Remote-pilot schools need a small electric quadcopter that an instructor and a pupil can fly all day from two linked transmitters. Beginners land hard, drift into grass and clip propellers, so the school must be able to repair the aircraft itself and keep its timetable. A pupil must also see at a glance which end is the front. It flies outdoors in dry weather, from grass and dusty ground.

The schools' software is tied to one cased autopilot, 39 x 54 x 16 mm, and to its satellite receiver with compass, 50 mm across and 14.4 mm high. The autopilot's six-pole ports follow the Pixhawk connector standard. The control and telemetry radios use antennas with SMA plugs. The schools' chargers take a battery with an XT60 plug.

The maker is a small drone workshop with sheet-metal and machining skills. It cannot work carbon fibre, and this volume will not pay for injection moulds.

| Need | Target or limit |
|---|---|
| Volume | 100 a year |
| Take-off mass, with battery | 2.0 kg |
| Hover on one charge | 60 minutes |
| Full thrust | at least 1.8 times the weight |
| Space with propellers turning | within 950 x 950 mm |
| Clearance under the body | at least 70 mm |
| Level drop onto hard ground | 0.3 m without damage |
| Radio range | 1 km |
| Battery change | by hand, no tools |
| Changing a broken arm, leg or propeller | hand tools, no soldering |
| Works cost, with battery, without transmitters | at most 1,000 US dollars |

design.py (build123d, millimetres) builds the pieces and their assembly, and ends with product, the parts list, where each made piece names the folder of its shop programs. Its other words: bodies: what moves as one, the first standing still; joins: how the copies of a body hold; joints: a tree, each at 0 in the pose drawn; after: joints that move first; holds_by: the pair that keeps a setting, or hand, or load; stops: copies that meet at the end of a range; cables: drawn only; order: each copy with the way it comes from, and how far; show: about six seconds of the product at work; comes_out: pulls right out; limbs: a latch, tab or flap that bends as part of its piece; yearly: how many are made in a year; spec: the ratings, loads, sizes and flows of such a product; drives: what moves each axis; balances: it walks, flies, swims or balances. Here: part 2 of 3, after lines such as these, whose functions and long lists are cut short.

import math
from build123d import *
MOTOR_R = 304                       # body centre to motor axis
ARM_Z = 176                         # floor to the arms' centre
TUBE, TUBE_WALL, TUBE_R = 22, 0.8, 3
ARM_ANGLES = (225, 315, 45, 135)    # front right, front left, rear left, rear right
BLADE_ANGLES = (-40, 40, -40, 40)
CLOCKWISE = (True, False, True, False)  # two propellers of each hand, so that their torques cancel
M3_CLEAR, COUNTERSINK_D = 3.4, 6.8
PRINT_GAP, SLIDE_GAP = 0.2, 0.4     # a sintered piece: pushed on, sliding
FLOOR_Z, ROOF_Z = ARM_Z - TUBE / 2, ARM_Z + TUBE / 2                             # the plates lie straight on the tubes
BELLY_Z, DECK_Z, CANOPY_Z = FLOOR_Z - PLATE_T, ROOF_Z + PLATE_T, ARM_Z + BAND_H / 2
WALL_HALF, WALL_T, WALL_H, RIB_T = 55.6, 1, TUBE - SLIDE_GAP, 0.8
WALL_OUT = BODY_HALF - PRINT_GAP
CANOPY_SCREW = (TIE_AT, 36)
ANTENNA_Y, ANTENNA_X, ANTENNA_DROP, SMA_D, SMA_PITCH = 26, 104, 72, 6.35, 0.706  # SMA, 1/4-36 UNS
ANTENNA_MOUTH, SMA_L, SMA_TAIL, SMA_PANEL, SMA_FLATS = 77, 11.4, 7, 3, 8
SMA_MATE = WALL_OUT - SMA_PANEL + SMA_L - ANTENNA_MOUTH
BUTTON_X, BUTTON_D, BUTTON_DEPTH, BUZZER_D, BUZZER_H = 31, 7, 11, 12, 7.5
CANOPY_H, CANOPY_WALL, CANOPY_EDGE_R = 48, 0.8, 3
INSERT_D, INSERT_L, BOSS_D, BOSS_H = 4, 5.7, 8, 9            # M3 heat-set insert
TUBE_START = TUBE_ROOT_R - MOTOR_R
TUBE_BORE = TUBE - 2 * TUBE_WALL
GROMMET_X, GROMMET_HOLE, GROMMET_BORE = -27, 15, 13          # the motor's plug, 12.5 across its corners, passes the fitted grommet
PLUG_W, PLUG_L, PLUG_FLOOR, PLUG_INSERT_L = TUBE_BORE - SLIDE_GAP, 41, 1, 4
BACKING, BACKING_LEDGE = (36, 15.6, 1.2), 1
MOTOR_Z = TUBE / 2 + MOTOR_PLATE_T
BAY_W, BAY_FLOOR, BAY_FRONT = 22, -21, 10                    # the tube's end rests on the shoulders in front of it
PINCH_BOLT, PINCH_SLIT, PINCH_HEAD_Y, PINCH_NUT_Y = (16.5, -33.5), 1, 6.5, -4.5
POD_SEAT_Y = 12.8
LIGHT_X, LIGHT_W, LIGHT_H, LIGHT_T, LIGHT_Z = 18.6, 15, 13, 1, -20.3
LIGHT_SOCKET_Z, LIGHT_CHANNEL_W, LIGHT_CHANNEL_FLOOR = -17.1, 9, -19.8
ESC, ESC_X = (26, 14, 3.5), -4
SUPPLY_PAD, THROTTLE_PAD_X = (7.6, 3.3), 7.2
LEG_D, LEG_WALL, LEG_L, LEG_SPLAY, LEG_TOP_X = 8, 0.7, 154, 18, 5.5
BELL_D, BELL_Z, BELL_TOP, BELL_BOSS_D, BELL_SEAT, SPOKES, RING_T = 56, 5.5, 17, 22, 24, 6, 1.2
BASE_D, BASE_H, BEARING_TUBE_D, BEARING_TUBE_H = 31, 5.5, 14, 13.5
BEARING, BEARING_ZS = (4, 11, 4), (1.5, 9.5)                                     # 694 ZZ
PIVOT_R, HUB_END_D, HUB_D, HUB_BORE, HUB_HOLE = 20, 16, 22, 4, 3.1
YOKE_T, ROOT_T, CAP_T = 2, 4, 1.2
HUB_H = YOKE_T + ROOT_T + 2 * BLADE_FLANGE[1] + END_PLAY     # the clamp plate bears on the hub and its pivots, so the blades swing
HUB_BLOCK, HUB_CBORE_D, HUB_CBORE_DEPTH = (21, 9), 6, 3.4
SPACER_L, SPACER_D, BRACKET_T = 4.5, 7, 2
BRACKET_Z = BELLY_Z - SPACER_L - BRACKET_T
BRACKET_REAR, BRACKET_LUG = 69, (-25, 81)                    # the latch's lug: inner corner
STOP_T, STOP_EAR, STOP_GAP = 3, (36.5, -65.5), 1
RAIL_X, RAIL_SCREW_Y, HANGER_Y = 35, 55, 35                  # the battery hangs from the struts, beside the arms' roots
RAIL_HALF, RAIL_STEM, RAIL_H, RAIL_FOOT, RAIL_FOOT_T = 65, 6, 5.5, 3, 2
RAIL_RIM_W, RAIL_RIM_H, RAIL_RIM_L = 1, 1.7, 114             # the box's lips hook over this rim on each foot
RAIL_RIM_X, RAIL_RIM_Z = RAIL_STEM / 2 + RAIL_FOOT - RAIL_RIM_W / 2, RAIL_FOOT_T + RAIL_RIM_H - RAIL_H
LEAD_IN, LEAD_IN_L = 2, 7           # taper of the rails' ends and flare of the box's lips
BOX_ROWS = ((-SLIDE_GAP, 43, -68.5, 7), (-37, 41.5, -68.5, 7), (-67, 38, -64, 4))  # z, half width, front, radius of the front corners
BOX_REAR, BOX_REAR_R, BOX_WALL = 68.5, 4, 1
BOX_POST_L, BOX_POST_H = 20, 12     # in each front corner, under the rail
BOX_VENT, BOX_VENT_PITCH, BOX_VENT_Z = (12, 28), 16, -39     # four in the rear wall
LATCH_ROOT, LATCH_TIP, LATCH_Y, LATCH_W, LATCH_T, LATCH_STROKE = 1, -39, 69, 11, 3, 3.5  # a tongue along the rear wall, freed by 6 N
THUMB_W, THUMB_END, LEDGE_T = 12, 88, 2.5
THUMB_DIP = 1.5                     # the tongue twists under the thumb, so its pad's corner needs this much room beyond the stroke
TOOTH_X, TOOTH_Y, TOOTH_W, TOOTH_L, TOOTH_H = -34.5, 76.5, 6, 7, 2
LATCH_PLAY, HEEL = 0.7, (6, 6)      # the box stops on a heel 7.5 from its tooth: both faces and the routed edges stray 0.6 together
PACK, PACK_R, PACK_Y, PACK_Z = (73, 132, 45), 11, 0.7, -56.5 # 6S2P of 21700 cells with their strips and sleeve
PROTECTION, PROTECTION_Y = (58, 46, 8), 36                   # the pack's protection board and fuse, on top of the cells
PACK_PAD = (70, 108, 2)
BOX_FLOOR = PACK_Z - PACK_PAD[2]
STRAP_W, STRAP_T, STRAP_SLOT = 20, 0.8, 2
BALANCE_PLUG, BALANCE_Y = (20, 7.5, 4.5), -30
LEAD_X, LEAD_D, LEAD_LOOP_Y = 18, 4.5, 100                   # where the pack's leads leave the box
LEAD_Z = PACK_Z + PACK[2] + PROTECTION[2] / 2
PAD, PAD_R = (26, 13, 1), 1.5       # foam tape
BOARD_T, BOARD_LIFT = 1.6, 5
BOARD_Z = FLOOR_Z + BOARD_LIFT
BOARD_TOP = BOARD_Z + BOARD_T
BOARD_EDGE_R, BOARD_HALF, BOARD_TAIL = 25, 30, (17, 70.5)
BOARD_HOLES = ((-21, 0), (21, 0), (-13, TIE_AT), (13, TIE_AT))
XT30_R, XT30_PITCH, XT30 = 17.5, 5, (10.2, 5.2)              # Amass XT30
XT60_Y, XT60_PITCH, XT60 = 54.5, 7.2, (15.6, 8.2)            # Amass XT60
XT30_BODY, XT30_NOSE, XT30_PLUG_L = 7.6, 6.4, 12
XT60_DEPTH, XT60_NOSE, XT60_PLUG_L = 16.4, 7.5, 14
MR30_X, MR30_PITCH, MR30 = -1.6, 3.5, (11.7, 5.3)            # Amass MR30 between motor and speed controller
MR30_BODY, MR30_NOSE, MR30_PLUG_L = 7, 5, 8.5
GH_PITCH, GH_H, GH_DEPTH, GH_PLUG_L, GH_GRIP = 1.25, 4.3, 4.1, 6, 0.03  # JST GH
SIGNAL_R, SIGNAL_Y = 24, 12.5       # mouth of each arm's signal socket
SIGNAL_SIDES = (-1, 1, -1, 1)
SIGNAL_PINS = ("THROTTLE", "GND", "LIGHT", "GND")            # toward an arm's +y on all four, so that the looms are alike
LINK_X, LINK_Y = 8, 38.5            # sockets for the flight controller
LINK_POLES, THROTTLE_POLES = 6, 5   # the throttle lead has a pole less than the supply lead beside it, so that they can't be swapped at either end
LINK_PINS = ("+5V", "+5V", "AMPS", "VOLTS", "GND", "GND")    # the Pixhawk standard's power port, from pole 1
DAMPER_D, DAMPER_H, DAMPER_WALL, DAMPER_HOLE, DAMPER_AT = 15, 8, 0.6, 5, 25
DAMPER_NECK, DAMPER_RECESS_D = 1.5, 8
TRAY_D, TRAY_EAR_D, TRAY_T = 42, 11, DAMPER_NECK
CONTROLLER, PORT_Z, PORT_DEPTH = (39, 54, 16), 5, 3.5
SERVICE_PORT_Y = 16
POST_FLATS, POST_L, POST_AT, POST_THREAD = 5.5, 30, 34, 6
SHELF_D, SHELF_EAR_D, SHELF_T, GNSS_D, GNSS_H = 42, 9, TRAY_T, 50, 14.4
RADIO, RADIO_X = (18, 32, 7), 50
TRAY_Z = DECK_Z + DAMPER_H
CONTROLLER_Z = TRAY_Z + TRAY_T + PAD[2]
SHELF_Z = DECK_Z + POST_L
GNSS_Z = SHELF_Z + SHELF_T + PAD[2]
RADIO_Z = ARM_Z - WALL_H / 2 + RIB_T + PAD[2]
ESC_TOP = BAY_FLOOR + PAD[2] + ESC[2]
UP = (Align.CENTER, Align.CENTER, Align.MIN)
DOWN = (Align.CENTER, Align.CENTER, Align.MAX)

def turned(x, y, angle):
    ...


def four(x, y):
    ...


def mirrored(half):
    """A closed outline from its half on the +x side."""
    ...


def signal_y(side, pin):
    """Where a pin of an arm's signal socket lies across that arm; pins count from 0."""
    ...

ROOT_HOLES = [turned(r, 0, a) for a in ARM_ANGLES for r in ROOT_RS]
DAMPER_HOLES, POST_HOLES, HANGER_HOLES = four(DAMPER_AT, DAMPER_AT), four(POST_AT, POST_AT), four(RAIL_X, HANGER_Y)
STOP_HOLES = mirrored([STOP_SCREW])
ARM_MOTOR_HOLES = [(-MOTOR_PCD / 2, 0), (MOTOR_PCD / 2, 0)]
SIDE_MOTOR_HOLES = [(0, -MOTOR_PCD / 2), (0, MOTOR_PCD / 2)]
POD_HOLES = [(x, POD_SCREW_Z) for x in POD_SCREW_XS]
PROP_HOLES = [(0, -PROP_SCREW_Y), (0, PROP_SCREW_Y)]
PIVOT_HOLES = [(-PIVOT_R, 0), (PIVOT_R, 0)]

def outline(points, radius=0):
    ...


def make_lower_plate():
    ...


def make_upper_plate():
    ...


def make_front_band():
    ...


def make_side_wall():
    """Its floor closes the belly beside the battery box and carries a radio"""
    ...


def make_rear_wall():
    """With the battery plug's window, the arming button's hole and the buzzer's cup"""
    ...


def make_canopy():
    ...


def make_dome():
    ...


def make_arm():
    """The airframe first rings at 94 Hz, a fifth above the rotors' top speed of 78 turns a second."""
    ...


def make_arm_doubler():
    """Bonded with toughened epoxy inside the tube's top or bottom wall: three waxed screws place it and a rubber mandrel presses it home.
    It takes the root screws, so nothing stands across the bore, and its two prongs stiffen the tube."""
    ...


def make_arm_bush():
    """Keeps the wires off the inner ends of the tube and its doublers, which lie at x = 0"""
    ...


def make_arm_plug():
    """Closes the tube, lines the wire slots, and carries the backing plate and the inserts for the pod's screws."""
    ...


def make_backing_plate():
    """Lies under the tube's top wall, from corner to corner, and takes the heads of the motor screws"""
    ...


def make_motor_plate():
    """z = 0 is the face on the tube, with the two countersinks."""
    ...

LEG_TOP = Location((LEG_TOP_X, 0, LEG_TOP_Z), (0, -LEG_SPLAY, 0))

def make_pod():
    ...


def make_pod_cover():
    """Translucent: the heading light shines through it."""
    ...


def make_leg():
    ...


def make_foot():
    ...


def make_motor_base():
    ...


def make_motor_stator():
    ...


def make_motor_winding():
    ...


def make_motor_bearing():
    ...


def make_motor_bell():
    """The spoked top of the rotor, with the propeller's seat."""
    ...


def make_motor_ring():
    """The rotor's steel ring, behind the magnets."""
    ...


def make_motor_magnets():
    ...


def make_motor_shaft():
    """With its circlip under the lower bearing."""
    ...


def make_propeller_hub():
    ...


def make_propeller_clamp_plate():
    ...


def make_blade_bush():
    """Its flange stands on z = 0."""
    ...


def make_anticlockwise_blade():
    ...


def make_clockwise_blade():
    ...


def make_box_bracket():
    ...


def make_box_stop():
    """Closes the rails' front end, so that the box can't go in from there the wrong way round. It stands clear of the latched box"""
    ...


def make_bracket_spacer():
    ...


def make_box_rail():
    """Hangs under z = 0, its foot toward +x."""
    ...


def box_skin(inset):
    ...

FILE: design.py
def make_battery_box():
    (top, half_x, front, _), (bottom, _, skirt_y, _) = BOX_ROWS[0], BOX_ROWS[-1]
    outside, inside = box_skin(0), box_skin(BOX_WALL)
    lip_x, lip_z, nose = RAIL_X + RAIL_STEM / 2 + SLIDE_GAP, RAIL_FOOT_T - RAIL_H + PRINT_GAP, STOP_EAR[1] + STOP_GAP
    cheek_x, groove_w, groove_end = lip_x + RAIL_FOOT, RAIL_RIM_W + 2 * SLIDE_GAP, RAIL_RIM_L / 2 + 2 * STOP_GAP
    notch_x, notch_z, post_z = RAIL_X - RAIL_STEM / 2 - LEAD_IN, -RAIL_H - LEAD_IN, -RAIL_H - 2 * SLIDE_GAP
    latch_edge, ledge_z, ledge_x, corner = LATCH_Y + LATCH_W, top - LATCH_T - LATCH_STROKE - THUMB_DIP, 1 - half_x, (Align.MIN, Align.MIN, Align.MAX)
    with BuildPart() as room:
        add(inside)
        with Locations((0, 0, BOX_FLOOR)):  # a flat floor under the whole pack, with a skirt below it
            Box(2 * half_x, 4 * BOX_REAR, BOX_WALL, align=DOWN, mode=Mode.SUBTRACT)
        with Locations(*((way * (lip_x + half_x) / 2, 0, top) for way in (-1, 1))):  # lips that ride on the rails
            Box(half_x - lip_x, 4 * BOX_REAR, top - lip_z, align=DOWN, mode=Mode.SUBTRACT)
        with Locations(*((way * (cheek_x + half_x) / 2, 0, top) for way in (-1, 1))):  # the walls thicken toward the lips
            Box(half_x - cheek_x, 4 * BOX_REAR, top - BOX_FLOOR, align=DOWN, mode=Mode.SUBTRACT)
        with Locations(*((way * (lip_x + half_x) / 2, front, post_z) for way in (-1, 1))):  # posts that pass a side load round the notches, from the front wall to the lips
            Box(half_x - lip_x, BOX_POST_L, BOX_POST_H, align=(Align.CENTER, Align.MIN, Align.MAX), mode=Mode.SUBTRACT)
    with BuildPart() as box:
        add(outside)
        add(room.part, mode=Mode.SUBTRACT)
        for way in (-1, 1):  # notches that pass the rails, and the lips' flare
            with Locations((way * (notch_x + half_x) / 2, nose, notch_z)):
                Box(half_x - notch_x, nose - front + 1, -notch_z, align=(Align.CENTER, Align.MAX, Align.MIN), mode=Mode.SUBTRACT)
            with BuildSketch(Plane.YZ):
                Polygon((nose, post_z), (nose + LEAD_IN_L, post_z), (nose + LEAD_IN_L, lip_z), (nose, lip_z + LEAD_IN), align=None)
            extrude(amount=way * cheek_x, mode=Mode.SUBTRACT)
        with Locations(*((way * (RAIL_X + RAIL_RIM_X), groove_end, RAIL_RIM_Z) for way in (-1, 1))):  # grooves for the rails' rims, so that a side load can't spread a lip off its rail
            Box(groove_w, groove_end - front, RAIL_RIM_H, align=(Align.CENTER, Align.MAX, Align.MAX), mode=Mode.SUBTRACT)
        with BuildSketch(Plane.YZ):  # lead-in under the bracket
            Polygon((front, top), (front, top - 0.8), (front + 0.6, top), align=None)
        extrude(amount=half_x, both=True, mode=Mode.SUBTRACT)
        with Locations(*((way * (PACK[0] + STRAP_T - STRAP_SLOT / 2) / 2, 0, BOX_FLOOR) for way in (-1, 1))):  # slots for the strap
            Box(STRAP_SLOT, STRAP_W + 1, BOX_WALL, align=DOWN, mode=Mode.SUBTRACT)
        with BuildSketch(Plane.XZ.offset(-BOX_REAR)):  # vents, and a notch for the leads
            with Locations((0, BOX_VENT_Z)):
                with GridLocations(BOX_VENT_PITCH, 1, 4, 1):
                    RectangleRounded(*BOX_VENT, 3)
            with Locations((LEAD_X, 0)):
                RectangleRounded(XT60_PITCH + LEAD_D + 2, LEAD_D + 2 - 2 * LEAD_Z, 3)
        extrude(amount=3, both=True, mode=Mode.SUBTRACT)
        for x, y, z, thickness in ((LATCH_TIP, LATCH_Y, top, LATCH_T), (ledge_x, BOX_REAR - 1, ledge_z, LEDGE_T)):  # latch tongue, and the ledge that stops it
            with BuildSketch(Plane.XY.offset(z)) as plan:
                Polygon((x, y), (LATCH_ROOT, y), (LATCH_ROOT, latch_edge), (LATCH_TIP + THUMB_W, latch_edge), (LATCH_TIP + THUMB_W, THUMB_END), (x, THUMB_END), align=None)
                fillet(plan.vertices().group_by(Axis.Y)[-1].sort_by(Axis.X)[-1], 3)
            extrude(amount=-thickness)
        with Locations((LATCH_ROOT, BOX_REAR - 1, top)):  # their common root
            Box(HEEL[0], latch_edge - BOX_REAR + 1, top - ledge_z + LEDGE_T, align=corner)
        with Locations((LATCH_ROOT, BRACKET_REAR, BRACKET_T)):  # the heel, which stops on the bracket's rear edge
            Box(*HEEL, BRACKET_T - top, align=corner)
        with BuildSketch(Plane.YZ.offset(ledge_x)):  # gusset, in line with the side wall
            Polygon((BOX_REAR - 2.5, ledge_z), (BOX_REAR - 2.5, ledge_z - 16), (THUMB_END, ledge_z - LEDGE_T), (THUMB_END, ledge_z), align=None)
        extrude(amount=1.8)
        with BuildSketch(Plane.YZ.offset(TOOTH_X)):
            Polygon((TOOTH_Y - TOOTH_L, top), (TOOTH_Y, top), (TOOTH_Y, TOOTH_H), (TOOTH_Y - 1, TOOTH_H), align=None)
        extrude(amount=TOOTH_W / 2, both=True)
        with Locations((0, skirt_y + 2, bottom + 0.5)):  # drain spout
            Cone(1.4, 2, 3, align=DOWN)
            Cylinder(2, BOX_FLOOR - bottom - 1, align=UP)
            Cylinder(0.6, 2 * (BOX_FLOOR - bottom), mode=Mode.SUBTRACT)
    return box.part


def make_battery_pad():
    with BuildPart() as pad:
        with BuildSketch():
            RectangleRounded(*PACK_PAD[:2], 3)
        extrude(amount=PACK_PAD[2])
    return pad.part


def make_battery():
    """Twelve cells in two layers, with the protection board and the fuse on top, in a shrink sleeve."""
    with BuildPart() as pack:
        with BuildSketch(Plane.YZ):
            with Locations((0, PACK[2] / 2)):
                RectangleRounded(PACK[1], PACK[2], PACK_R)
        extrude(amount=PACK[0] / 2, both=True)
        ends = pack.edges().group_by(Axis.X)
        fillet(ends[0] + ends[-1], 2.5)
        with BuildSketch(Plane.YZ):
            with Locations((0, -2), (0, PACK[2] + 2)):
                with GridLocations((PACK[1] - 2 * PACK_R) / 5, 1, 5, 1):
                    Circle(3.5)
        extrude(amount=PACK[0] / 2, both=True, mode=Mode.SUBTRACT)
        with BuildSketch(Plane.XY.offset(PACK[2] + PROTECTION[2])):
            with Locations((0, PROTECTION_Y)):
                RectangleRounded(*PROTECTION[:2], 3)
        extrude(amount=-PROTECTION[2] - 3)
        fillet(pack.edges().group_by(Axis.Z)[-1], 1)
    return pack.part


def make_battery_strap():
    x, top = PACK[0] / 2, PACK_Z + PACK[2]
    loop = mirrored([(x, BOX_FLOOR - BOX_WALL), (x, top)])
    with BuildPart() as strap:
        with BuildSketch(Plane.XZ):
            Polygon(*loop, align=None)
            offset(amount=STRAP_T)
            Polygon(*loop, align=None, mode=Mode.SUBTRACT)
        extrude(amount=STRAP_W / 2, both=True)
    return strap.part


def make_antenna():
    """An elbow antenna: its coupling's mouth at the origin, open toward -x."""
    reach = ANTENNA_X - ANTENNA_MOUTH
    with BuildPart() as antenna:
        with Locations(Location((0, 0, 0), (0, 90, 0))):
            Cylinder(4.6, 9, align=UP)
            Cylinder(3.9, reach, align=UP)
            Cylinder(SMA_D / 2, SMA_MATE, align=UP, mode=Mode.SUBTRACT)
        with BuildSketch(Plane.XZ) as whip:
            Polygon((reach, 6), (reach, -ANTENNA_DROP), (reach + 3.4, -ANTENNA_DROP), (reach + 4.1, -6), (reach + 4.1, 6), align=None)
            fillet([v for v in whip.vertices() if v.X > reach + 1 and abs(v.Y + 6) > 1], 2.5)
        revolve(axis=Axis((reach, 0, 0), (0, 0, 1)))
    return antenna.part


# ================================================================ boards and bought electrics
def power_board_outline():
    """Four edges face the arms; a tail carries the battery socket to the rear wall."""
    reach, (half, end) = BOARD_EDGE_R * math.sqrt(2), BOARD_TAIL
    return mirrored([(reach - BOARD_HALF, -BOARD_HALF), (BOARD_HALF, BOARD_HALF - reach), (BOARD_HALF, reach - BOARD_HALF), (half, reach - half), (half, end)])


def make_power_board():
    blank = outline(power_board_outline(), 1)
    with BuildPart() as board:
        extrude(blank, amount=BOARD_T)
        with Locations(*BOARD_HOLES):
            Hole(3.2 / 2)
        with Locations(*(turned(XT30_R, way * XT30_PITCH / 2, a) for a in ARM_ANGLES for way in (-1, 1))):
            Hole(1.9 / 2)
        with Locations((-XT60_PITCH / 2, XT60_Y), (XT60_PITCH / 2, XT60_Y)):
            Hole(2.7 / 2)
    return board.part


def make_light_board():
    with BuildPart() as board:
        with BuildSketch():
            RectangleRounded(LIGHT_W, LIGHT_H, 1)
        extrude(amount=LIGHT_T)
    return board.part


def make_tape_pad():
    with BuildPart() as pad:
        with BuildSketch():
            RectangleRounded(*PAD[:2], PAD_R)
        extrude(amount=PAD[2])
    return pad.part


def spider(disc, ear, places, hole, thickness):
    """A disc with four ears on the diagonals."""
    with BuildPart() as part:
        with BuildSketch() as plan:
            Circle(disc / 2)
            for angle in (-45, 45):
                SlotCenterToCenter(2 * math.hypot(*places[0]), ear, rotation=angle)
            fillet([v for v in plan.vertices() if abs(math.hypot(v.X, v.Y) - disc / 2) < 0.01 and abs(v.Y) > 1], 3)
            with Locations(*places):
                Circle(hole / 2, mode=Mode.SUBTRACT)
        extrude(amount=thickness)
    return part.part


def make_controller_tray():
    return spider(TRAY_D, TRAY_EAR_D, DAMPER_HOLES, DAMPER_HOLE, TRAY_T)


def make_receiver_shelf():
    return spider(SHELF_D, SHELF_EAR_D, POST_HOLES, M3_CLEAR, SHELF_T)


def make_shelf_post():
    """A nylon standoff: its shoulder bears on z = 0."""
    with BuildPart() as post:
        with BuildSketch():
            RegularPolygon(POST_FLATS / 2, 6, major_radius=False)
        extrude(amount=POST_L)
        Cylinder(3 / 2, POST_THREAD, align=DOWN)
        with Locations((0, 0, POST_L)):
            Cylinder(3 / 2, POST_THREAD, align=DOWN, mode=Mode.SUBTRACT)
    return post.part


def keyed(size, shrink=0):
    """The section of an XT plug, across y: square at plus, bevelled at minus."""
    with BuildSketch(Plane.XZ) as section:
        Rectangle(size[0] - 2 * shrink, size[1] - 2 * shrink)
        chamfer(section.vertices().group_by(Axis.X)[0], size[1] / 4)
    return section.sketch


def make_xt30_socket():
    """Board type, female. The origin lies between its pins, on its axis; the nose points to +y."""
    body, nose = keyed(XT30), keyed(XT30, 0.75)
    with BuildPart() as socket:
        extrude(body.moved(Location((0, 3.5))), amount=XT30_BODY - 3.5, dir=(0, 1, 0))
        extrude(nose.moved(Location((0, XT30_BODY))), amount=XT30_NOSE, dir=(0, 1, 0))
        with Locations((-XT30_PITCH / 2, 1.3, -0.85), (XT30_PITCH / 2, 1.3, -0.85)):
            Box(1.7, 4.4, 3.5)
    return socket.part


def xt_cup(size, length, depth, shrink):
    """An XT shell from y = 0 to length, hollow for depth."""
    shell, room = keyed(size), keyed(size, shrink)
    with BuildPart() as cup:
        extrude(shell, amount=length, dir=(0, 1, 0))
        extrude(room, amount=depth, dir=(0, 1, 0), mode=Mode.SUBTRACT)
    return cup.part


def make_xt30_plug():
    return xt_cup(XT30, XT30_PLUG_L, XT30_NOSE, 0.765)


def make_motor_socket():
    """MR30, board type; the nose points from y = 0 to +y."""
    body, nose = keyed(MR30), keyed(MR30, 0.75)
    with BuildPart() as socket:
        extrude(body, amount=MR30_BODY, dir=(0, -1, 0))
        extrude(nose, amount=MR30_NOSE, dir=(0, 1, 0))
    return socket.part


def make_motor_plug():
    return xt_cup(MR30, MR30_PLUG_L, MR30_NOSE, 0.765)


def make_xt60_socket():
    """Board type, male, its shroud open toward +y; the origin lies between its pins, on its axis."""
    shell, room = keyed(XT60), keyed(XT60, 0.9)
    with BuildPart() as socket:
        extrude(shell.moved(Location((0, -1.8))), amount=XT60_DEPTH + 1.8, dir=(0, 1, 0))
        extrude(room.moved(Location((0, XT60_DEPTH))), amount=XT60_NOSE, dir=(0, -1, 0), mode=Mode.SUBTRACT)
    return socket.part


def make_xt60_plug():
    grip, nose = keyed(XT60), keyed(XT60, 0.93)
    with BuildPart() as plug:
        extrude(grip, amount=XT60_PLUG_L, dir=(0, 1, 0))
        extrude(nose, amount=XT60_NOSE, dir=(0, -1, 0))
    return plug.part


def gh_width(poles):
    return (poles - 1) * GH_PITCH + 4.5


def gh_plug(poles, play=0):
    """Its nose on z = 0, its wires at z = GH_PLUG_L; the latch on +y is its key, and pole 1 lies toward -x."""
    with BuildPart() as plug:
        Box(gh_width(poles) - 2 + play, 2.2 + play, GH_PLUG_L, align=UP)
        with Locations((0, 1.2)):
            Box(3 + play, 0.8 + play, GH_PLUG_L, align=UP)
    return plug.part


def gh_socket(poles):
    """Its mouth on z = 0, the housing below."""
    room = gh_plug(poles, -GH_GRIP)
    with BuildPart() as socket:
        Box(gh_width(poles), GH_H, GH_DEPTH, align=DOWN)
        with Locations((0, 0, -PORT_DEPTH)):
            add(room, mode=Mode.SUBTRACT)
    return socket.part


def facing(x, y, z, angle):
    """The mouth of a socket that opens level, toward `angle` from +x."""
    return Pos(x, y, z) * Rot(0, 0, angle + 90) * Rot(90, 0, 0)


THROTTLE_PORT = facing(-LINK_X, CONTROLLER[1] / 2, PORT_Z, 90)
CONTROLLER_PORTS = [  # power, telemetry, control receiver, button, buzzer, satellite receiver
    facing(LINK_X, CONTROLLER[1] / 2, PORT_Z, 90),
    facing(CONTROLLER[0] / 2, 0, PORT_Z, 0), facing(-CONTROLLER[0] / 2, 0, PORT_Z, 180),
    facing(CONTROLLER[0] / 2, SERVICE_PORT_Y, PORT_Z, 0), facing(-CONTROLLER[0] / 2, SERVICE_PORT_Y, PORT_Z, 180),
    facing(0, -CONTROLLER[1] / 2, PORT_Z, 270)]
RADIO_PORT = Location((0, 0, RADIO[2]), (0, 0, 90))


def cased(size, ports):
    """ports: for each number of poles, the mouths of its GH sockets."""
    rooms = {poles: gh_plug(poles, -GH_GRIP) for poles in ports}
    with BuildPart() as case:
        with BuildSketch():
            RectangleRounded(*size[:2], 3)
        extrude(amount=size[2])
        chamfer(case.edges().group_by(Axis.Z)[-1], size[2] / 8)
        for poles, mouths in ports.items():
            with Locations(*(mouth * Pos(0, 0, -PORT_DEPTH) for mouth in mouths)):
                add(rooms[poles], mode=Mode.SUBTRACT)
    return case.part


def make_flight_controller():
    return cased(CONTROLLER, {THROTTLE_POLES: [THROTTLE_PORT], LINK_POLES: CONTROLLER_PORTS})


def make_radio():
    return cased(RADIO, {LINK_POLES: [RADIO_PORT]})


def make_satellite_receiver():
    with BuildPart() as receiver:
        Cylinder(GNSS_D / 2, GNSS_H, align=UP)
        fillet(receiver.edges().sort_by(Axis.Z)[-1], 4)
    return receiver.part


def make_speed_controller():
    """A flat, lacquered board; it comes with its loom and the motor's socket soldered on."""
    with BuildPart() as controller:
        with BuildSketch():
            RectangleRounded(*ESC[:2], PAD_R)
        extrude(amount=ESC[2])
    return controller.part


def make_grommet():
    with BuildPart() as grommet:
        Cylinder(GROMMET_HOLE / 2 + 1, TUBE_WALL + 2.4)
        fillet(grommet.edges().filter_by(GeomType.CIRCLE), 0.8)
        Cylinder(GROMMET_HOLE, TUBE_WALL, mode=Mode.SUBTRACT)
        Cylinder(GROMMET_HOLE / 2, TUBE_WALL)
        Hole(GROMMET_BORE / 2)
    return grommet.part


def make_damper():
    """A hollow ball from z = 0 up, with a neck and a button at each end. Four carry the flight controller at 22 Hz, and 15 Hz sideways."""
    seat, neck = (DAMPER_D - DAMPER_H) / 2, DAMPER_HOLE / 2
    with BuildPart() as damper:
        with BuildSketch(Plane.XZ):
            with Locations((0, DAMPER_H / 2)):
                SlotOverall(DAMPER_D, DAMPER_H)
                SlotOverall(DAMPER_D - 2 * DAMPER_WALL, DAMPER_H - 2 * DAMPER_WALL, mode=Mode.SUBTRACT)
            split(bisect_by=Plane.YZ)
        revolve(axis=Axis.Z)
        with Locations(Location((0, 0, DAMPER_H)), Location((0, 0, 0), (180, 0, 0))):
            Cylinder(neck, DAMPER_NECK, align=UP)
            with Locations((0, 0, DAMPER_NECK)):
                Cone(seat, neck - 0.3, 1.5, align=UP)
        Hole(3 / 2)
    return damper.part


def make_antenna_socket():
    """The hexagon's face bears on z = 0; the thread points to +z."""
    with BuildPart() as socket:
        with BuildSketch():
            RegularPolygon(SMA_FLATS / 2, 6, major_radius=False)
        extrude(amount=-2)
        Cylinder(1.8, SMA_TAIL, align=DOWN)
        Cylinder(SMA_D / 2, SMA_L, align=UP)
    return socket.part


def make_arming_button():
    """The bezel bears on z = 0."""
    with BuildPart() as button:
        Cylinder(BUTTON_D / 2 + 1.5, 1.2, align=UP)
        Cylinder(2.5, 3, align=UP)
        Cylinder(BUTTON_D / 2, BUTTON_DEPTH, align=DOWN)
    return button.part


# ================================================================ standard parts
def tube(outside, bore, length, align=UP):
    with BuildPart() as part:
        Cylinder(outside / 2, length, align=align)
        if bore:
            Hole(bore / 2)
    return part.part


def screw(d, length, head, key, seat=0):
    """head: the radii and heights of its outline, from the shank up; key: across the socket's flats."""
    top = head[-1][1]
    with BuildPart() as part:
        with BuildSketch(Plane.XZ):
            Polygon((0, -length), (0.38 * d, -length), (d / 2, 0.12 * d - length), (d / 2, seat), *head, (0, top), align=None)
        revolve(axis=Axis.Z)
        with BuildSketch(Plane.XY.offset(top)):
            RegularPolygon(key / 2, 6, major_radius=False)
        extrude(amount=-0.35 * d, mode=Mode.SUBTRACT)
    return part.part


def button_screw(length):
    return screw(3, length, ((2.85, 0), (2.85, 0.25), (2.6, 0.66), (2, 1.25), (1.3, 1.65)), 2)


def cap_screw(d, length):
    rim = {2.5: 2.25, 3: 2.75}[d]
    return screw(d, length, ((rim, 0), (rim, 0.9 * d), (0.91 * rim, d)), d - 0.5)


def countersunk_screw(length):
    return screw(3, length, ((3.36, 0),), 2, seat=-1.86)


def nut(d, flats, height, collar=0):
    with BuildPart() as part:
        with BuildSketch():
            RegularPolygon(flats / 2, 6, major_radius=False)
        extrude(amount=height)
        if collar:
            with Locations((0, 0, height)):
                Cone(0.47 * flats, 0.4 * flats, collar, align=UP)
        Hole(d / 2)
    return part.part


# ================================================================ cables
def run(corners, radius, place=Location(), body="frame"):
    """Points along a way through corners that are rounded to radius."""
    corners = [(place * Pos(*corner)).position for corner in corners]
    ways = [(b - a).normalized() for a, b in zip(corners, corners[1:])]
    spots = [(corners[0], ways[0])]
    for corner, before, after in zip(corners[1:], ways, ways[1:]):
        reach = radius * math.tan(math.radians(before.get_angle(after)) / 2)
        spots += [(corner - before * reach, before), (corner + after * reach, after)]
    spots.append((corners[-1], ways[-1]))
    spots = [spot for spot, last in zip(spots, [None, *spots]) if last is None or (spot[0] - last[0]).length > 0.5]
    return [[body, [round(v, 2) for v in point], [round(v, 3) for v in way]] for point, way in spots]


def cable(d, colour, corners, place=Location(), body="frame"):
    return {"d": d, "finish": f"{colour} plastic", "through": run(corners, 3.15 * d, place, body)}


def arm_cables(place, side):
    """Supply pair, throttle pair, light pair and phase leads of one arm. The loom parts only to pass the phase leads."""
    plug_x, plug_z, (pad_x, pad_y) = XT30_R + XT30_BODY + XT30_PLUG_L - MOTOR_R, BOARD_TOP + XT30[1] / 2 - ARM_Z, SUPPLY_PAD
    signal_x, signal_z = SIGNAL_R - PORT_DEPTH + GH_PLUG_L - MOTOR_R, BOARD_TOP + GH_H / 2 - ARM_Z
    light_x, phase_x, phase_z = LIGHT_X - GH_DEPTH + PORT_DEPTH - GH_PLUG_L, MR30_X - MR30_PLUG_L, ESC_TOP + MR30[1] / 2
    wires = [cable(2.3, colour, [(plug_x, way * XT30_PITCH / 2, plug_z), (-70, way * XT30_PITCH / 2, plug_z), (-40, way * 5.5, 1.2), (-20, way * 5.5, 1.2),
                                 (-10, way * pad_y, 1.2), (pad_x, way * pad_y, 1.2), (pad_x, way * pad_y, ESC_TOP)], place) for colour, way in (("red", -1), ("black", 1))]
    colours, lanes = {"THROTTLE": "white", "LIGHT": "red", "GND": "black"}, ((-5.7, 3.3), (-4.6, 4.1), (4.6, 5.3), (5.7, 4.5))
    for pin, (net, (lane, height)) in enumerate(zip(SIGNAL_PINS, lanes)):
        start, y = signal_y(side, pin), (pin % 2 - 0.5) * GH_PITCH
        to_throttle = [(0, y, 3.6), (THROTTLE_PAD_X, y, 3.6), (THROTTLE_PAD_X, y, ESC_TOP)]
        to_light = [(0, y, 5.3), (light_x - 2.85, y, 5.3), (light_x - 2.85, y, LIGHT_SOCKET_Z), (light_x, y, LIGHT_SOCKET_Z)]
        wires.append(cable(0.9, colours[net], [(signal_x, start, signal_z), (signal_x + 2.5, start, signal_z), (signal_x + 9.5, start, height), (TUBE_START - 4, lane, height),
                                               (-18, lane, height), *(to_throttle if pin < SIGNAL_PINS.index("LIGHT") else to_light)], place))
    for way in (-1, 0, 1):
        y, drop = way * 2.35, GROMMET_X + 2
        wires.append(cable(2.3, "black", [(-BASE_D / 2 - 2, y, MOTOR_Z + 2.5), (drop, y, MOTOR_Z + 2.5), (drop, y, 4), (phase_x - 4, way * MR30_PITCH, phase_z), (phase_x, way * MR30_PITCH, phase_z)], place))
    return wires


def ribbon(colours, corners, across):
    """The wires of a GH lead, pole by pole along `across`; None leaves a pole empty."""
    return [cable(1, colour, corners, Pos(Vector(across) * GH_PITCH * (n - (len(colours) - 1) / 2))) for n, colour in enumerate(colours) if colour]


def body_cables():
    out, port_z = GH_PLUG_L - PORT_DEPTH, CONTROLLER_Z + PORT_Z
    side_x, end_y, plug_z = CONTROLLER[0] / 2 + out, CONTROLLER[1] / 2 + out, BOARD_TOP + XT60[1] / 2
    lead_z, balance_z, board_y = BRACKET_Z + LEAD_Z, BRACKET_Z + PACK_Z + PACK[2] + BALANCE_PLUG[2] / 2, PACK_Y + PROTECTION_Y
    wires = [cable(LEAD_D, colour, [(LEAD_X + pin, board_y + PROTECTION[1] / 2, lead_z), (LEAD_X + pin, LEAD_LOOP_Y, lead_z), (pin, LEAD_LOOP_Y, plug_z),
                                    (pin, XT60_Y + XT60_DEPTH + XT60_PLUG_L, plug_z)], body="battery") for colour, pin in (("red", XT60_PITCH / 2), ("black", -XT60_PITCH / 2))]
    wires.append(cable(2.5, "white", [(0, board_y - PROTECTION[1] / 2, balance_z), (0, BALANCE_Y + BALANCE_PLUG[1] / 2, balance_z)], body="battery"))
    wires.append(cable(3.2, "black", [(0, -GNSS_D / 2, GNSS_Z + 4), (0, -41, GNSS_Z + 4), (0, -41, port_z), (0, -end_y, port_z)]))
    supply = [{"+5V": "red", "AMPS": "yellow", "VOLTS": "blue", "GND": "black"}[net] for net in LINK_PINS]
    throttles, serial = (*["white"] * 4, "black"), ("red", "yellow", "blue", None, None, "black")  # the Pixhawk standard's serial port: 5 V, TX, RX, CTS, RTS, ground
    for way, depth, link, service in ((1, BUTTON_DEPTH, supply, ("red", "yellow", "black")), (-1, WALL_T + BUZZER_H, throttles, ("red", "black"))):
        wires += [
            *ribbon(link, [(way * LINK_X, end_y, port_z), (way * LINK_X, LINK_Y, port_z), (way * LINK_X, LINK_Y, BOARD_TOP + GH_DEPTH + out)], (-1, 0, 0)),
            *ribbon(serial, [(way * side_x, 0, port_z), (way * RADIO_X, 0, port_z), (way * RADIO_X, 0, RADIO_Z + RADIO[2] + out)], (0, way, 0)),
            cable(1.1, "black", [(way * RADIO_X, -way * RADIO[1] / 2, RADIO_Z + 4), (way * RADIO_X, -way * ANTENNA_Y + way * 4.5, RADIO_Z + 4), (way * (RADIO_X + 6), -way * ANTENNA_Y, ARM_Z),
                                 (way * (WALL_OUT - SMA_PANEL - SMA_TAIL), -way * ANTENNA_Y, ARM_Z)])]
        for n, colour in enumerate(service):
            shift = ((len(service) - 1) / 2 - n) * GH_PITCH
            pin, lane, port_y = way * (BUTTON_X + shift), way * (POST_AT + 7 + shift), SERVICE_PORT_Y - shift
            wires.append(cable(1, colour, [(pin, WALL_OUT - depth, ARM_Z), (pin, 56, ARM_Z), (pin, 56, DECK_Z + 8), (lane, 40, port_z), (lane, port_y, port_z), (way * side_x, port_y, port_z)]))
    return wires


# ================================================================ order of assembly
ABOVE, BELOW = [0, 0, 1], [0, 0, -1]


def copies(name, *numbers):
    return [f"{name}-{n}" for n in numbers]


def all_of(name, count):
    return copies(name, *range(1, count + 1))


def put(names, way=None, travel=30):
    step = {"put": [names] if isinstance(names, str) else names}
    return step | {"from": [round(v, 4) for v in way], "travel": travel} if way else step


def group(name, steps, way, travel):
    return [{"group": name, "steps": steps}, put(f"@{name}", way, travel)]


def level(angle):
    return [*turned(1, 0, angle), 0]


FIXED_PARTS = lambda n: [f"Motor base-{n}", f"Motor stator-{n}", f"Motor winding-{n}", *copies("Motor bearing", 2 * n - 1, 2 * n)]
TURNING_PARTS = lambda n: [f"Motor bell-{n}", f"Motor ring-{n}", f"Motor magnets-{n}", f"Motor shaft-{n}"]

LIGHTS = [*all_of("Front light board", 2), *all_of("Rear light board", 2)]
BLADES = [name for pair in ((1, 2), (3, 4)) for hand in ("Clockwise", "Anticlockwise") for name in copies(f"{hand} blade", *pair)]


def arm_steps(n):
    angle, pair, quartet = ARM_ANGLES[n - 1], (2 * n - 1, 2 * n), range(4 * n - 3, 4 * n + 1)
    outward, inward, sides = level(angle), level(angle + 180), 2 * [level(angle - 90), level(angle + 90)]
    down_leg = [*turned(math.sin(math.radians(LEG_SPLAY)), 0, angle), -math.cos(math.radians(LEG_SPLAY))]
    plug = [put(f"Arm plug-{n}"), *(put(name, way) for name, way in zip(copies("Plug insert", *quartet), sides)), put(f"Backing plate-{n}", ABOVE)]
    motor = [put(FIXED_PARTS(n) + TURNING_PARTS(n)), put(f"Motor plate-{n}", BELOW), put(copies("Motor plate screw", *pair), BELOW)]
    controller = [put(f"Speed controller-{n}"), put(f"Motor socket-{n}", ABOVE)]
    light = [put(LIGHTS[n - 1]), put(f"Light socket-{n}", inward), put(f"Light plug-{n}", inward, 10)]
    pod = [put(f"Pod-{n}"), put(f"Leg-{n}", down_leg), put(f"Pinch nut-{n}", sides[0]), put(f"Pinch bolt-{n}", sides[1]), put(f"Foot-{n}", down_leg), put(f"Tape pad-{n}", ABOVE),
           *group(f"light {n}", light, outward, 20), *group(f"controller {n}", controller, ABOVE, 30), put(f"Motor plug-{n}", inward, MR30_NOSE + 1)]
    root = [put(f"Arm-{n}"), put(copies("Arm doubler", *pair), inward, 120), put(f"Arm bush-{n}", inward, 10)]
    # The motor's plug comes on its leads through the grommet and the tube's rear slot, and is pushed home while the pod hangs under the tube.
    # The loom's XT30 and signal plugs are drawn in at the front slot and out through the bush as the pod is offered up; they come out the same way.
    return [*root, *group(f"plug {n}", plug, outward, 50), put(f"Grommet-{n}", ABOVE), *group(f"motor {n}", motor, ABOVE, 30), put(copies("Motor screw", *pair), BELOW, 40),
            *group(f"pod {n}", pod, BELOW, 30), *(put(name, way) for name, way in zip(copies("Pod screw", *quartet), sides)), put(f"Pod cover-{n}", outward)]


def propeller_steps(n):
    """Built and balanced on the bench, then screwed to the motor whole."""
    pair, steps = (2 * n - 1, 2 * n), [put(f"Propeller hub-{n}")]
    for k in pair:
        steps += group(f"blade {k}", [put(BLADES[k - 1]), put(f"Blade bush-{2 * k - 1}", ABOVE), put(f"Blade bush-{2 * k}", BELOW)], ABOVE, 20)
    steps += [put(f"Propeller clamp plate-{n}", ABOVE), put(copies("Blade bolt", *pair), ABOVE)]
    return [*group(f"propeller {n}", steps, ABOVE, 30), put(copies("Hub screw", *pair), ABOVE)]


def assembly_order():
    board = [put("Power board-1"), put(all_of("XT30 socket", 4), ABOVE), put("XT60 socket-1", ABOVE), put(all_of("Signal socket", 4), ABOVE), put(["Throttle socket-1", "Link socket-1"], ABOVE)]
    rear = [put("Rear wall-1"), put("Arming button-1", [0, 1, 0]), put("Button nut-1", [0, -1, 0], BUTTON_DEPTH), put("Buzzer-1", [0, -1, 0], 6)]
    deck = [put("Upper plate-1"), put(all_of("Damper", 4), ABOVE), put("Controller tray-1", ABOVE), put(all_of("Shelf post", 4), ABOVE)]
    bracket = [put("Box bracket-1"), put(all_of("Box rail", 2), BELOW), put(all_of("Rail screw", 4), ABOVE), put("Box stop-1", BELOW), put(all_of("Stop screw", 2), ABOVE),
               put(all_of("Bracket spacer", 4), ABOVE)]
    canopy = [put("Canopy-1"), put(all_of("Canopy insert", 4), BELOW), put("Dome-1", BELOW, 70)]
    battery = [put("Battery box-1"), {"put": ["Battery strap-1"], "in_place": "threaded"}, put("Battery pad-1", ABOVE, 70), put("Battery-1", ABOVE, 70), put("Balance plug-1", ABOVE)]
    steps = [put("Lower plate-1"), put(all_of("Board spacer", 4), ABOVE), *group("power board", board, ABOVE, 30), put(all_of("Board screw", 4), ABOVE)]
    steps += [put("Front band-1", ABOVE), *group("rear wall", rear, ABOVE, 30)]
    for n, way in ((1, 1), (2, -1)):
        steps += group(f"side wall {n}", [put(f"Side wall-{n}"), put(f"Antenna socket-{n}", [-way, 0, 0]), put(f"Antenna nut-{n}", [way, 0, 0])], ABOVE, 30)
    steps += [put(copies("Tape pad", 5, 6), ABOVE), put(["Telemetry radio-1", "Control receiver-1"], ABOVE), put(["Throttle plug-2", *copies("Link plug", 7, 8, 9)], ABOVE)]
    for n, angle in enumerate(ARM_ANGLES, 1):  # each arm is screwed down and plugged in before the next
        steps += [*group(f"arm {n}", arm_steps(n), ABOVE, 40), put(copies("Arm screw", *range(3 * n - 2, 3 * n + 1)), BELOW), put(f"XT30 plug-{n}", level(angle), 10), put(f"Signal plug-{n}", level(angle), 10)]
    steps += [*group("deck", deck, ABOVE, 30), put(copies("Arm screw", *range(13, 25)), ABOVE), *group("bracket", bracket, BELOW, 30), put(all_of("Hanger screw", 4), BELOW),
              put(copies("Tape pad", 7, 8), ABOVE), put("Flight controller-1", ABOVE, 40), put("Throttle plug-1", tuple(Plane(THROTTLE_PORT).z_dir), 6)]
    steps += [put(f"Link plug-{n}", tuple(Plane(port).z_dir), 6) for n, port in enumerate(CONTROLLER_PORTS, 1)]
    steps += [put("Receiver shelf-1", ABOVE), put(all_of("Shelf screw", 4), ABOVE), put(copies("Tape pad", 9, 10), ABOVE), put("Satellite receiver-1", ABOVE),
              *group("canopy", canopy, ABOVE, 90), put(all_of("Canopy screw", 4), BELOW, 40), put("Antenna-1", [1, 0, 0], 10), put("Antenna-2", [-1, 0, 0], 10)]
    for n in range(1, 5):
        steps += propeller_steps(n)
    return steps + [*group("battery", battery, [0, 1, 0], 180), put("XT60 plug-1", [0, 1, 0], 20)]


# ================================================================ places
FLIP = Rot(180, 0, 0)
ARMS = [Rot(0, 0, a) * Pos(MOTOR_R, 0, ARM_Z) for a in ARM_ANGLES]
POD_SCREWS = [arm * Pos(x, 0, z) * Rot(-way * 90, 0, 0) for arm in ARMS for x, z in POD_HOLES for way in (-1, 1)]
MOTORS = [arm * Pos(0, 0, MOTOR_Z) for arm in ARMS]
ROTORS = [Pos(*turned(MOTOR_R, 0, a), ARM_Z + MOTOR_Z) * Rot(0, 0, b) for a, b in zip(ARM_ANGLES, BLADE_ANGLES)]
HUBS = [rotor * Pos(0, 0, BELL_SEAT) for rotor in ROTORS]
PIVOTS = [(hub * Rot(0, 0, a) * Pos(PIVOT_R, 0, (YOKE_T + HUB_H) / 2), clockwise) for hub, clockwise in zip(HUBS, CLOCKWISE) for a in (0, 180)]
FRONT, REAR, RIGHT, LEFT = (Rot(0, 0, a) * Pos(0, WALL_OUT, ARM_Z) for a in (180, 0, 270, 90))
OUTWARD = Rot(-90, 0, 0)
LIGHT = Pos(LIGHT_X, 0, LIGHT_Z) * Rot(0, 90, 0) * Rot(0, 0, 90)
LIGHT_PORT = facing(LIGHT_X - GH_DEPTH, 0, LIGHT_SOCKET_Z, 180)
MR30_AT = Pos(MR30_X, 0, ESC_TOP + MR30[1] / 2) * Rot(0, 0, 90)
XT30S = [Rot(0, 0, a - 90) * Pos(0, XT30_R, BOARD_TOP + XT30[1] / 2) for a in ARM_ANGLES]
XT60_AT = Pos(0, XT60_Y, BOARD_TOP + XT60[1] / 2)
SIGNALS = [Rot(0, 0, a) * facing(SIGNAL_R, side * SIGNAL_Y, BOARD_TOP + GH_H / 2, 0) for a, side in zip(ARM_ANGLES, SIGNAL_SIDES)]
THROTTLE_AT, LINK_AT = (Pos(x, LINK_Y, BOARD_TOP + GH_DEPTH) * Rot(0, 0, a) for x, a in ((-LINK_X, 0), (LINK_X, 180)))
RADIOS = [Rot(0, 0, a) * Pos(RADIO_X, 0, RADIO_Z) for a in (0, 180)]
THROTTLE_PORTS = [Pos(0, 0, CONTROLLER_Z) * THROTTLE_PORT, THROTTLE_AT]
LINK_PORTS = [*(Pos(0, 0, CONTROLLER_Z) * port for port in CONTROLLER_PORTS), LINK_AT, *(radio * RADIO_PORT for radio in RADIOS)]
SEATED = Pos(0, 0, -PORT_DEPTH)
TAPES = [*(arm * Pos(ESC_X, 0, BAY_FLOOR) for arm in ARMS), *(radio * Pos(0, 0, -PAD[2]) * Rot(0, 0, 90) for radio in RADIOS),
         *(Pos(0, y, z) for z in (TRAY_Z + TRAY_T, SHELF_Z + SHELF_T) for y in (-10, 10))]

if __name__ == "__main__":
    doubler, side_wall, arm, arm_bush, arm_plug, backing = make_arm_doubler(), make_side_wall(), make_arm(), make_arm_bush(), make_arm_plug(), make_backing_plate()
    motor_plate, pod, pod_cover, leg, foot, grommet = make_motor_plate(), make_pod(), make_pod_cover(), make_leg(), make_foot(), make_grommet()
    base, stator, winding, bearing = make_motor_base(), make_motor_stator(), make_motor_winding(), make_motor_bearing()
    bell, ring, magnets, shaft = make_motor_bell(), make_motor_ring(), make_motor_magnets(), make_motor_shaft()
    hub, clamp_plate, blades, blade_bush = make_propeller_hub(), make_propeller_clamp_plate(), (make_clockwise_blade(), make_anticlockwise_blade()), make_blade_bush()
    rail, spacer, post, damper, tape = make_box_rail(), make_bracket_spacer(), make_shelf_post(), make_damper(), make_tape_pad()
    light, esc, radio, antenna, antenna_socket = make_light_board(), make_speed_controller(), make_radio(), make_antenna(), make_antenna_socket()
    xt30_socket, xt30_plug, signal_socket, signal_plug, throttle_plug, link_plug = make_xt30_socket(), make_xt30_plug(), gh_socket(4), gh_plug(4), gh_plug(THROTTLE_POLES), gh_plug(LINK_POLES)
    motor_socket, motor_plug, light_socket, light_plug = make_motor_socket(), make_motor_plug(), gh_socket(2), gh_plug(2)
    m3 = {length: button_screw(length) for length in (5, 6, 10, 16, 35)}
    sunk_screw, hub_screw, pinch_bolt = countersunk_screw(8), cap_screw(3, 10), cap_screw(2.5, 16)
    pinch_nut, antenna_nut = nut(2.5, 5, 2, 0.75), nut(SMA_D, SMA_FLATS, 1.8)
    insert, plug_insert, board_spacer = tube(INSERT_D, 3, INSERT_L, DOWN), tube(INSERT_D, 3, PLUG_INSERT_L, DOWN), tube(6, 3.2, BOARD_LIFT)
    assembly = Compound(children=[
        Pos(0, 0, BELLY_Z) * make_lower_plate(),  # Lower plate-1
        Pos(0, 0, ROOF_Z) * make_upper_plate(),  # Upper plate-1
        *[Pos(x, y, z) * way * sunk_screw for z, way in ((BELLY_Z, FLIP), (DECK_Z, Location())) for x, y in ROOT_HOLES],  # Arm screw
        FRONT * make_front_band(),  # Front band-1
        REAR * make_rear_wall(),  # Rear wall-1
        *[at * side_wall for at in (RIGHT, LEFT)],  # Side wall
        Pos(0, 0, CANOPY_Z) * make_canopy(),  # Canopy-1
        Pos(0, 0, CANOPY_Z + CANOPY_H - CANOPY_WALL) * make_dome(),  # Dome-1
        *[Pos(x, y, DECK_Z) * FLIP * insert for x, y in four(*CANOPY_SCREW)],  # Canopy insert
        *[Pos(x, y, BELLY_Z) * FLIP * m3[35] for x, y in four(*CANOPY_SCREW)],  # Canopy screw
        *[at * arm for at in ARMS],  # Arm
        *[at * way * Pos(0, 0, -TUBE_BORE / 2) * doubler for at in ARMS for way in (Location(), FLIP)],  # Arm doubler
        *[at * Pos(TUBE_START, 0, 0) * arm_bush for at in ARMS],  # Arm bush
        *[at * arm_plug for at in ARMS],  # Arm plug
        *[at * Pos(GROMMET_X, 0, (TUBE - TUBE_WALL) / 2) * grommet for at in ARMS],  # Grommet
        *[at * Pos(0, 0, TUBE / 2) * motor_plate for at in ARMS],  # Motor plate
        *[at * Pos(x, y, TUBE / 2) * FLIP * sunk_screw for at in ARMS for x, y in SIDE_MOTOR_HOLES],  # Motor plate screw
        *[at * Pos(0, 0, TUBE_BORE / 2 - BACKING[2]) * backing for at in ARMS],  # Backing plate
        *[at * Pos(x, y, TUBE_BORE / 2 - BACKING[2]) * FLIP * m3[10] for at in ARMS for x, y in ARM_MOTOR_HOLES],  # Motor screw
        *[at * pod for at in ARMS],  # Pod
        *[at * pod_cover for at in ARMS],  # Pod cover
        *[at * Pos(0, 0, PLUG_W / 2) * plug_insert for at in POD_SCREWS],  # Plug insert
        *[at * Pos(0, 0, POD_SEAT_Y) * m3[6] for at in POD_SCREWS],  # Pod screw
        *[at * Pos(PINCH_BOLT[0], PINCH_HEAD_Y, PINCH_BOLT[1]) * OUTWARD * pinch_bolt for at in ARMS],  # Pinch bolt
        *[at * Pos(PINCH_BOLT[0], PINCH_NUT_Y, PINCH_BOLT[1]) * Rot(90, 0, 0) * pinch_nut for at in ARMS],  # Pinch nut
        *[at * LEG_TOP * leg for at in ARMS],  # Leg
        *[at * LEG_TOP * Pos(0, 0, -LEG_L) * foot for at in ARMS],  # Foot
        *[at * Pos(ESC_X, 0, BAY_FLOOR + PAD[2]) * esc for at in ARMS],  # Speed controller
        *[at * MR30_AT * motor_socket for at in ARMS],  # Motor socket
        *[at * MR30_AT * motor_plug for at in ARMS],  # Motor plug
        *[at * LIGHT * light for at in ARMS[:2]],  # Front light board
        *[at * LIGHT * light for at in ARMS[2:]],  # Rear light board
        *[at * LIGHT_PORT * light_socket for at in ARMS],  # Light socket
        *[at * LIGHT_PORT * SEATED * light_plug for at in ARMS],  # Light plug
        *[at * base for at in MOTORS],  # Motor base
        *[at * stator for at in MOTORS],  # Motor stator
        *[at * winding for at in MOTORS],  # Motor winding
        *[at * Pos(0, 0, z) * bearing for at in MOTORS for z in BEARING_ZS],  # Motor bearing
        *[at * bell for at in ROTORS],  # Motor bell
        *[at * ring for at in ROTORS],  # Motor ring
        *[at * magnets for at in ROTORS],  # Motor magnets
        *[at * shaft for at in ROTORS],  # Motor shaft
        *[at * hub for at in HUBS],  # Propeller hub
        *[at * Pos(x, y, HUB_H - HUB_CBORE_DEPTH) * hub_screw for at in HUBS for x, y in PROP_HOLES],  # Hub screw
        *[at * blades[0] for at, clockwise in PIVOTS if clockwise],  # Clockwise blade
        *[at * blades[1] for at, clockwise in PIVOTS if not clockwise],  # Anticlockwise blade
        *[at * way * Pos(0, 0, ROOT_T / 2) * blade_bush for at, _ in PIVOTS for way in (Location(), FLIP)],  # Blade bush
        *[at * Pos(0, 0, HUB_H) * clamp_plate for at in HUBS],  # Propeller clamp plate
        *[at * Pos(x, y, HUB_H + CAP_T) * m3[6] for at in HUBS for x, y in PIVOT_HOLES],  # Blade bolt
        Pos(0, 0, BRACKET_Z) * make_box_bracket(),  # Box bracket-1
        *[Pos(x, y, BRACKET_Z + BRACKET_T) * spacer for x, y in HANGER_HOLES],  # Bracket spacer
        *[Rot(0, 0, a) * Pos(RAIL_X, 0, BRACKET_Z) * rail for a in (0, 180)],  # Box rail
        *[Pos(x, y, BRACKET_Z - RAIL_H) * FLIP * m3[16] for x, y in HANGER_HOLES],  # Hanger screw
        *[Pos(x, y, BRACKET_Z + BRACKET_T) * m3[6] for x, y in four(RAIL_X, RAIL_SCREW_Y)],  # Rail screw
        Pos(0, 0, BRACKET_Z - STOP_T) * make_box_stop(),  # Box stop-1
        *[Pos(x, y, BRACKET_Z + BRACKET_T) * m3[5] for x, y in STOP_HOLES],  # Stop screw
        Pos(0, 0, BRACKET_Z) * make_battery_box(),  # Battery box-1
        Pos(0, PACK_Y, BRACKET_Z + BOX_FLOOR) * make_battery_pad(),  # Battery pad-1
        Pos(0, PACK_Y, BRACKET_Z + PACK_Z) * make_battery(),  # Battery-1
        Pos(0, 0, BRACKET_Z) * make_battery_strap(),  # Battery strap-1
        Pos(0, BALANCE_Y, BRACKET_Z + PACK_Z + PACK[2]) * Box(*BALANCE_PLUG, align=UP),  # Balance plug-1
        XT60_AT * Pos(0, XT60_DEPTH, 0) * make_xt60_plug(),  # XT60 plug-1
        Pos(0, 0, BOARD_Z) * make_power_board(),  # Power board-1
        *[Pos(x, y, FLOOR_Z) * board_spacer for x, y in BOARD_HOLES],  # Board spacer
        *[Pos(x, y, BOARD_TOP) * m3[10] for x, y in BOARD_HOLES],  # Board screw
        XT60_AT * make_xt60_socket(),  # XT60 socket-1
        *[at * xt30_socket for at in XT30S],  # XT30 socket
        *[at * Pos(0, XT30_BODY, 0) * xt30_plug for at in XT30S],  # XT30 plug
        *[at * signal_socket for at in SIGNALS],  # Signal socket
        *[at * SEATED * signal_plug for at in SIGNALS],  # Signal plug
        THROTTLE_AT * gh_socket(THROTTLE_POLES),  # Throttle socket-1
        *[at * SEATED * throttle_plug for at in THROTTLE_PORTS],  # Throttle plug
        LINK_AT * gh_socket(LINK_POLES),  # Link socket-1
        *[at * SEATED * link_plug for at in LINK_PORTS],  # Link plug
        *[Pos(x, y, DECK_Z) * damper for x, y in DAMPER_HOLES],  # Damper
        Pos(0, 0, TRAY_Z) * make_controller_tray(),  # Controller tray-1
        Pos(0, 0, CONTROLLER_Z) * make_flight_controller(),  # Flight controller-1
        *[Pos(x, y, DECK_Z) * post for x, y in POST_HOLES],  # Shelf post
        Pos(0, 0, SHELF_Z) * make_receiver_shelf(),  # Receiver shelf-1
        *[Pos(x, y, SHELF_Z + SHELF_T) * m3[6] for x, y in POST_HOLES],  # Shelf screw
        Pos(0, 0, GNSS_Z) * make_satellite_receiver(),  # Satellite receiver-1
        RADIOS[0] * radio,  # Telemetry radio-1
        RADIOS[1] * radio,  # Control receiver-1
        *[at * tape for at in TAPES],  # Tape pad
        *[at * Pos(ANTENNA_Y, -SMA_PANEL, 0) * OUTWARD * antenna_socket for at in (RIGHT, LEFT)],  # Antenna socket
        *[at * Pos(ANTENNA_Y, 0, 0) * OUTWARD * antenna_nut for at in (RIGHT, LEFT)],  # Antenna nut
        *[Rot(0, 0, a) * Pos(ANTENNA_MOUTH, -ANTENNA_Y, ARM_Z) * antenna for a in (0, 180)],  # Antenna
        REAR * Pos(BUTTON_X, 0, 0) * OUTWARD * make_arming_button(),  # Arming button-1
        REAR * Pos(BUTTON_X, -WALL_T, 0) * Rot(90, 0, 0) * nut(BUTTON_D, 9, 2),  # Button nut-1
        REAR * Pos(-BUTTON_X, -WALL_T, 0) * Rot(90, 0, 0) * tube(BUZZER_D, 0, BUZZER_H),  # Buzzer-1
    ])


# ================================================================ product
LAMINATE, ALUMINIUM, HARD_ALUMINIUM = "phenolic laminate", "aluminium 6061-T6", "aluminium 7075-T6"
CARBON, BLACK, ANODISED = "#34342f plastic", "#1e1f1e plastic", "#33332f anodised"
MOTOR = "brushless outrunner motor 5006 300 KV 21.6 V 330 W, 24 slots, 28 poles"
BOX_TRAVEL = 140


def made(name, material, finish, **more):
    return {name: {"folder": name.lower().replace(" ", "_"), "material": material, "finish": finish, **more}}


def bought(name, what, material, finish, grams, **more):
    return {name: {"bought": what, "material": material, "finish": finish, "grams": grams, **more}}


def standard(what, *names):
    return {name: {"bought": what, "finish": "blackened steel"} for name in names}


def thread(male, d, pitch, start, end):
    return {"male": male, "d": d, "pitch": pitch, "from": list(start), "to": list(end)}


product = {
    "name": "Pilot-training quadcopter",
    "yearly": 100,
    "pieces": {
        **made("Lower plate", ALUMINIUM, ANODISED), **made("Upper plate", ALUMINIUM, ANODISED), **made("Arm doubler", HARD_ALUMINIUM, ANODISED),
        **made("Front band", "PA12", BLACK), **made("Rear wall", "PA12", BLACK), **made("Side wall", "PA12", BLACK),
        **made("Canopy", "PA12", "#6a6964 paint"), **made("Dome", "PC", "#1a1a19 plastic"),
        **made("Arm", ALUMINIUM, ANODISED), **made("Arm bush", "PA12", BLACK), **made("Arm plug", "PA12", BLACK),
        **made("Motor plate", ALUMINIUM, ANODISED), **made("Backing plate", ALUMINIUM, ANODISED),
        **made("Pod", "PA12", "#464742 plastic"), **made("Pod cover", "PA12", "#d4d0c4 plastic"), **made("Leg", HARD_ALUMINIUM, ANODISED), **made("Foot", "rubber EPDM", "#e8e8e6 rubber"),
        **made("Propeller hub", HARD_ALUMINIUM, ANODISED), **made("Propeller clamp plate", ALUMINIUM, ANODISED),
        **made("Box bracket", LAMINATE, CARBON), **made("Bracket spacer", ALUMINIUM, ANODISED), **made("Box rail", ALUMINIUM, ANODISED), **made("Box stop", ALUMINIUM, ANODISED),
        **made("Battery box", "PA12", "#a8a49a plastic"), **made("Battery pad", "foam", "black foam"), **made("Tape pad", "foam", "grey foam"),
        **made("Controller tray", LAMINATE, CARBON), **made("Receiver shelf", LAMINATE, CARBON),
        **made("Power board", "FR4", "green plastic"), **made("Front light board", "FR4", "white plastic"), **made("Rear light board", "FR4", "white plastic"),
        **bought("Motor base", MOTOR, "aluminium", ANODISED, 9, threads=[thread(False, 3, 0.5, (x, y, 0), (x, y, BASE_H)) for x, y in ARM_MOTOR_HOLES + SIDE_MOTOR_HOLES]),
        **bought("Motor stator", MOTOR, "steel", "steel", 27), **bought("Motor winding", MOTOR, "copper", "#5a3c2c enamel", 16), **bought("Motor bearing", MOTOR, "steel", "steel", 1.7),
        **bought("Motor bell", MOTOR, "aluminium", "aluminium", 13, threads=[thread(False, 3, 0.5, (x, y, BELL_SEAT), (x, y, BELL_SEAT - 8)) for x, y in PROP_HOLES]),
        **bought("Motor ring", MOTOR, "steel", "#43443f paint", 14), **bought("Motor magnets", MOTOR, "steel", "nickel", 10), **bought("Motor shaft", MOTOR, "steel", "steel", 2.6),
        **bought("Clockwise blade", "folding propeller blade 16 x 5.4 inch, clockwise, carbon-filled nylon", "PA6-GF30", "#3a3935 plastic", 8),
        **bought("Anticlockwise blade", "folding propeller blade 16 x 5.4 inch, anticlockwise, carbon-filled nylon", "PA6-GF30", "#3a3935 plastic", 8),
        **bought("Blade bush", "flanged plain bush 6 x 7 x 2.4, dry-running polymer", "PA6", "#4a4a4a plastic", 0.08),
        **bought("Speed controller", "brushless speed controller 6S 30 A with current limit and speed governor", "FR4", "#1f3f8f plastic", 9),
        **bought("Motor socket", "MR30 connector, 3 poles, 30 A", "PA6", "yellow plastic", 1.2), **bought("Motor plug", "MR30 plug, 3 poles, 30 A", "PA6", "yellow plastic", 1),
        **bought("Light socket", "JST GH connector BM02B, 2 poles", "PA6", "white plastic", 0.15), **bought("Light plug", "JST GH plug, 2 poles", "PA6", "white plastic", 0.05),
        **bought("Battery", "lithium-ion battery pack 6S2P of high-drain 21700 cells, 21.6 V 10 Ah 70 A, with 80 A fuse, protection and thermistor", "steel", "#2a56a8 plastic", 880),
        **bought("Battery strap", "hook-and-loop strap 20 x 280", "fabric", "black fabric", 3, flexible=True),
        **bought("Balance plug", "JST XH plug, 7 poles", "PA6", "white plastic", 0.6),
        **bought("XT60 socket", "XT60PW-M connector 60 A", "PA6", "yellow plastic", 4), **bought("XT60 plug", "XT60H-F plug 60 A", "PA6", "yellow plastic", 4),
        **bought("XT30 socket", "XT30PW-F connector 30 A", "PA6", "yellow plastic", 1.3), **bought("XT30 plug", "XT30U-M plug 30 A", "PA6", "yellow plastic", 1),
        **bought("Signal socket", "JST GH connector SM04B, 4 poles", "PA6", "white plastic", 0.2), **bought("Signal plug", "JST GH plug, 4 poles", "PA6", "white plastic", 0.1),
        **bought("Throttle socket", "JST GH connector BM05B, 5 poles", "PA6", "white plastic", 0.25), **bought("Throttle plug", "JST GH plug, 5 poles", "PA6", "white plastic", 0.15),
        **bought("Link socket", "JST GH connector BM06B, 6 poles", "PA6", "white plastic", 0.3), **bought("Link plug", "JST GH plug, 6 poles", "PA6", "white plastic", 0.2),
        **bought("Flight controller", "flight controller 5 V 2 W with gyros, accelerometers and barometer", "ABS", "#2b2b2e plastic", 36),
        **bought("Satellite receiver", "GNSS receiver with compass, 5 V 0.5 W", "ABS", BLACK, 26),
        **bought("Telemetry radio", "telemetry radio module 5 V 0.5 W", "ABS", "#3c4a5c plastic", 8), **bought("Control receiver", "radio control receiver 2.4 GHz, 5 V 0.3 W", "ABS", "#5c3c3c plastic", 6),
        **bought("Antenna", "elbow antenna with SMA plug", "TPE", "#242424 plastic", 7, threads=[thread(False, SMA_D, SMA_PITCH, (0, 0, 0), (SMA_MATE, 0, 0))]),
        **bought("Antenna socket", "SMA bulkhead connector on a coaxial lead", "brass", "brass", 2.5, threads=[thread(True, SMA_D, SMA_PITCH, (0, 0, 0), (0, 0, SMA_L))]),
        **bought("Antenna nut", "SMA nut 1/4-36", "brass", "brass", 0.4, threads=[thread(False, SMA_D, SMA_PITCH, (0, 0, 0), (0, 0, 1.8))]),
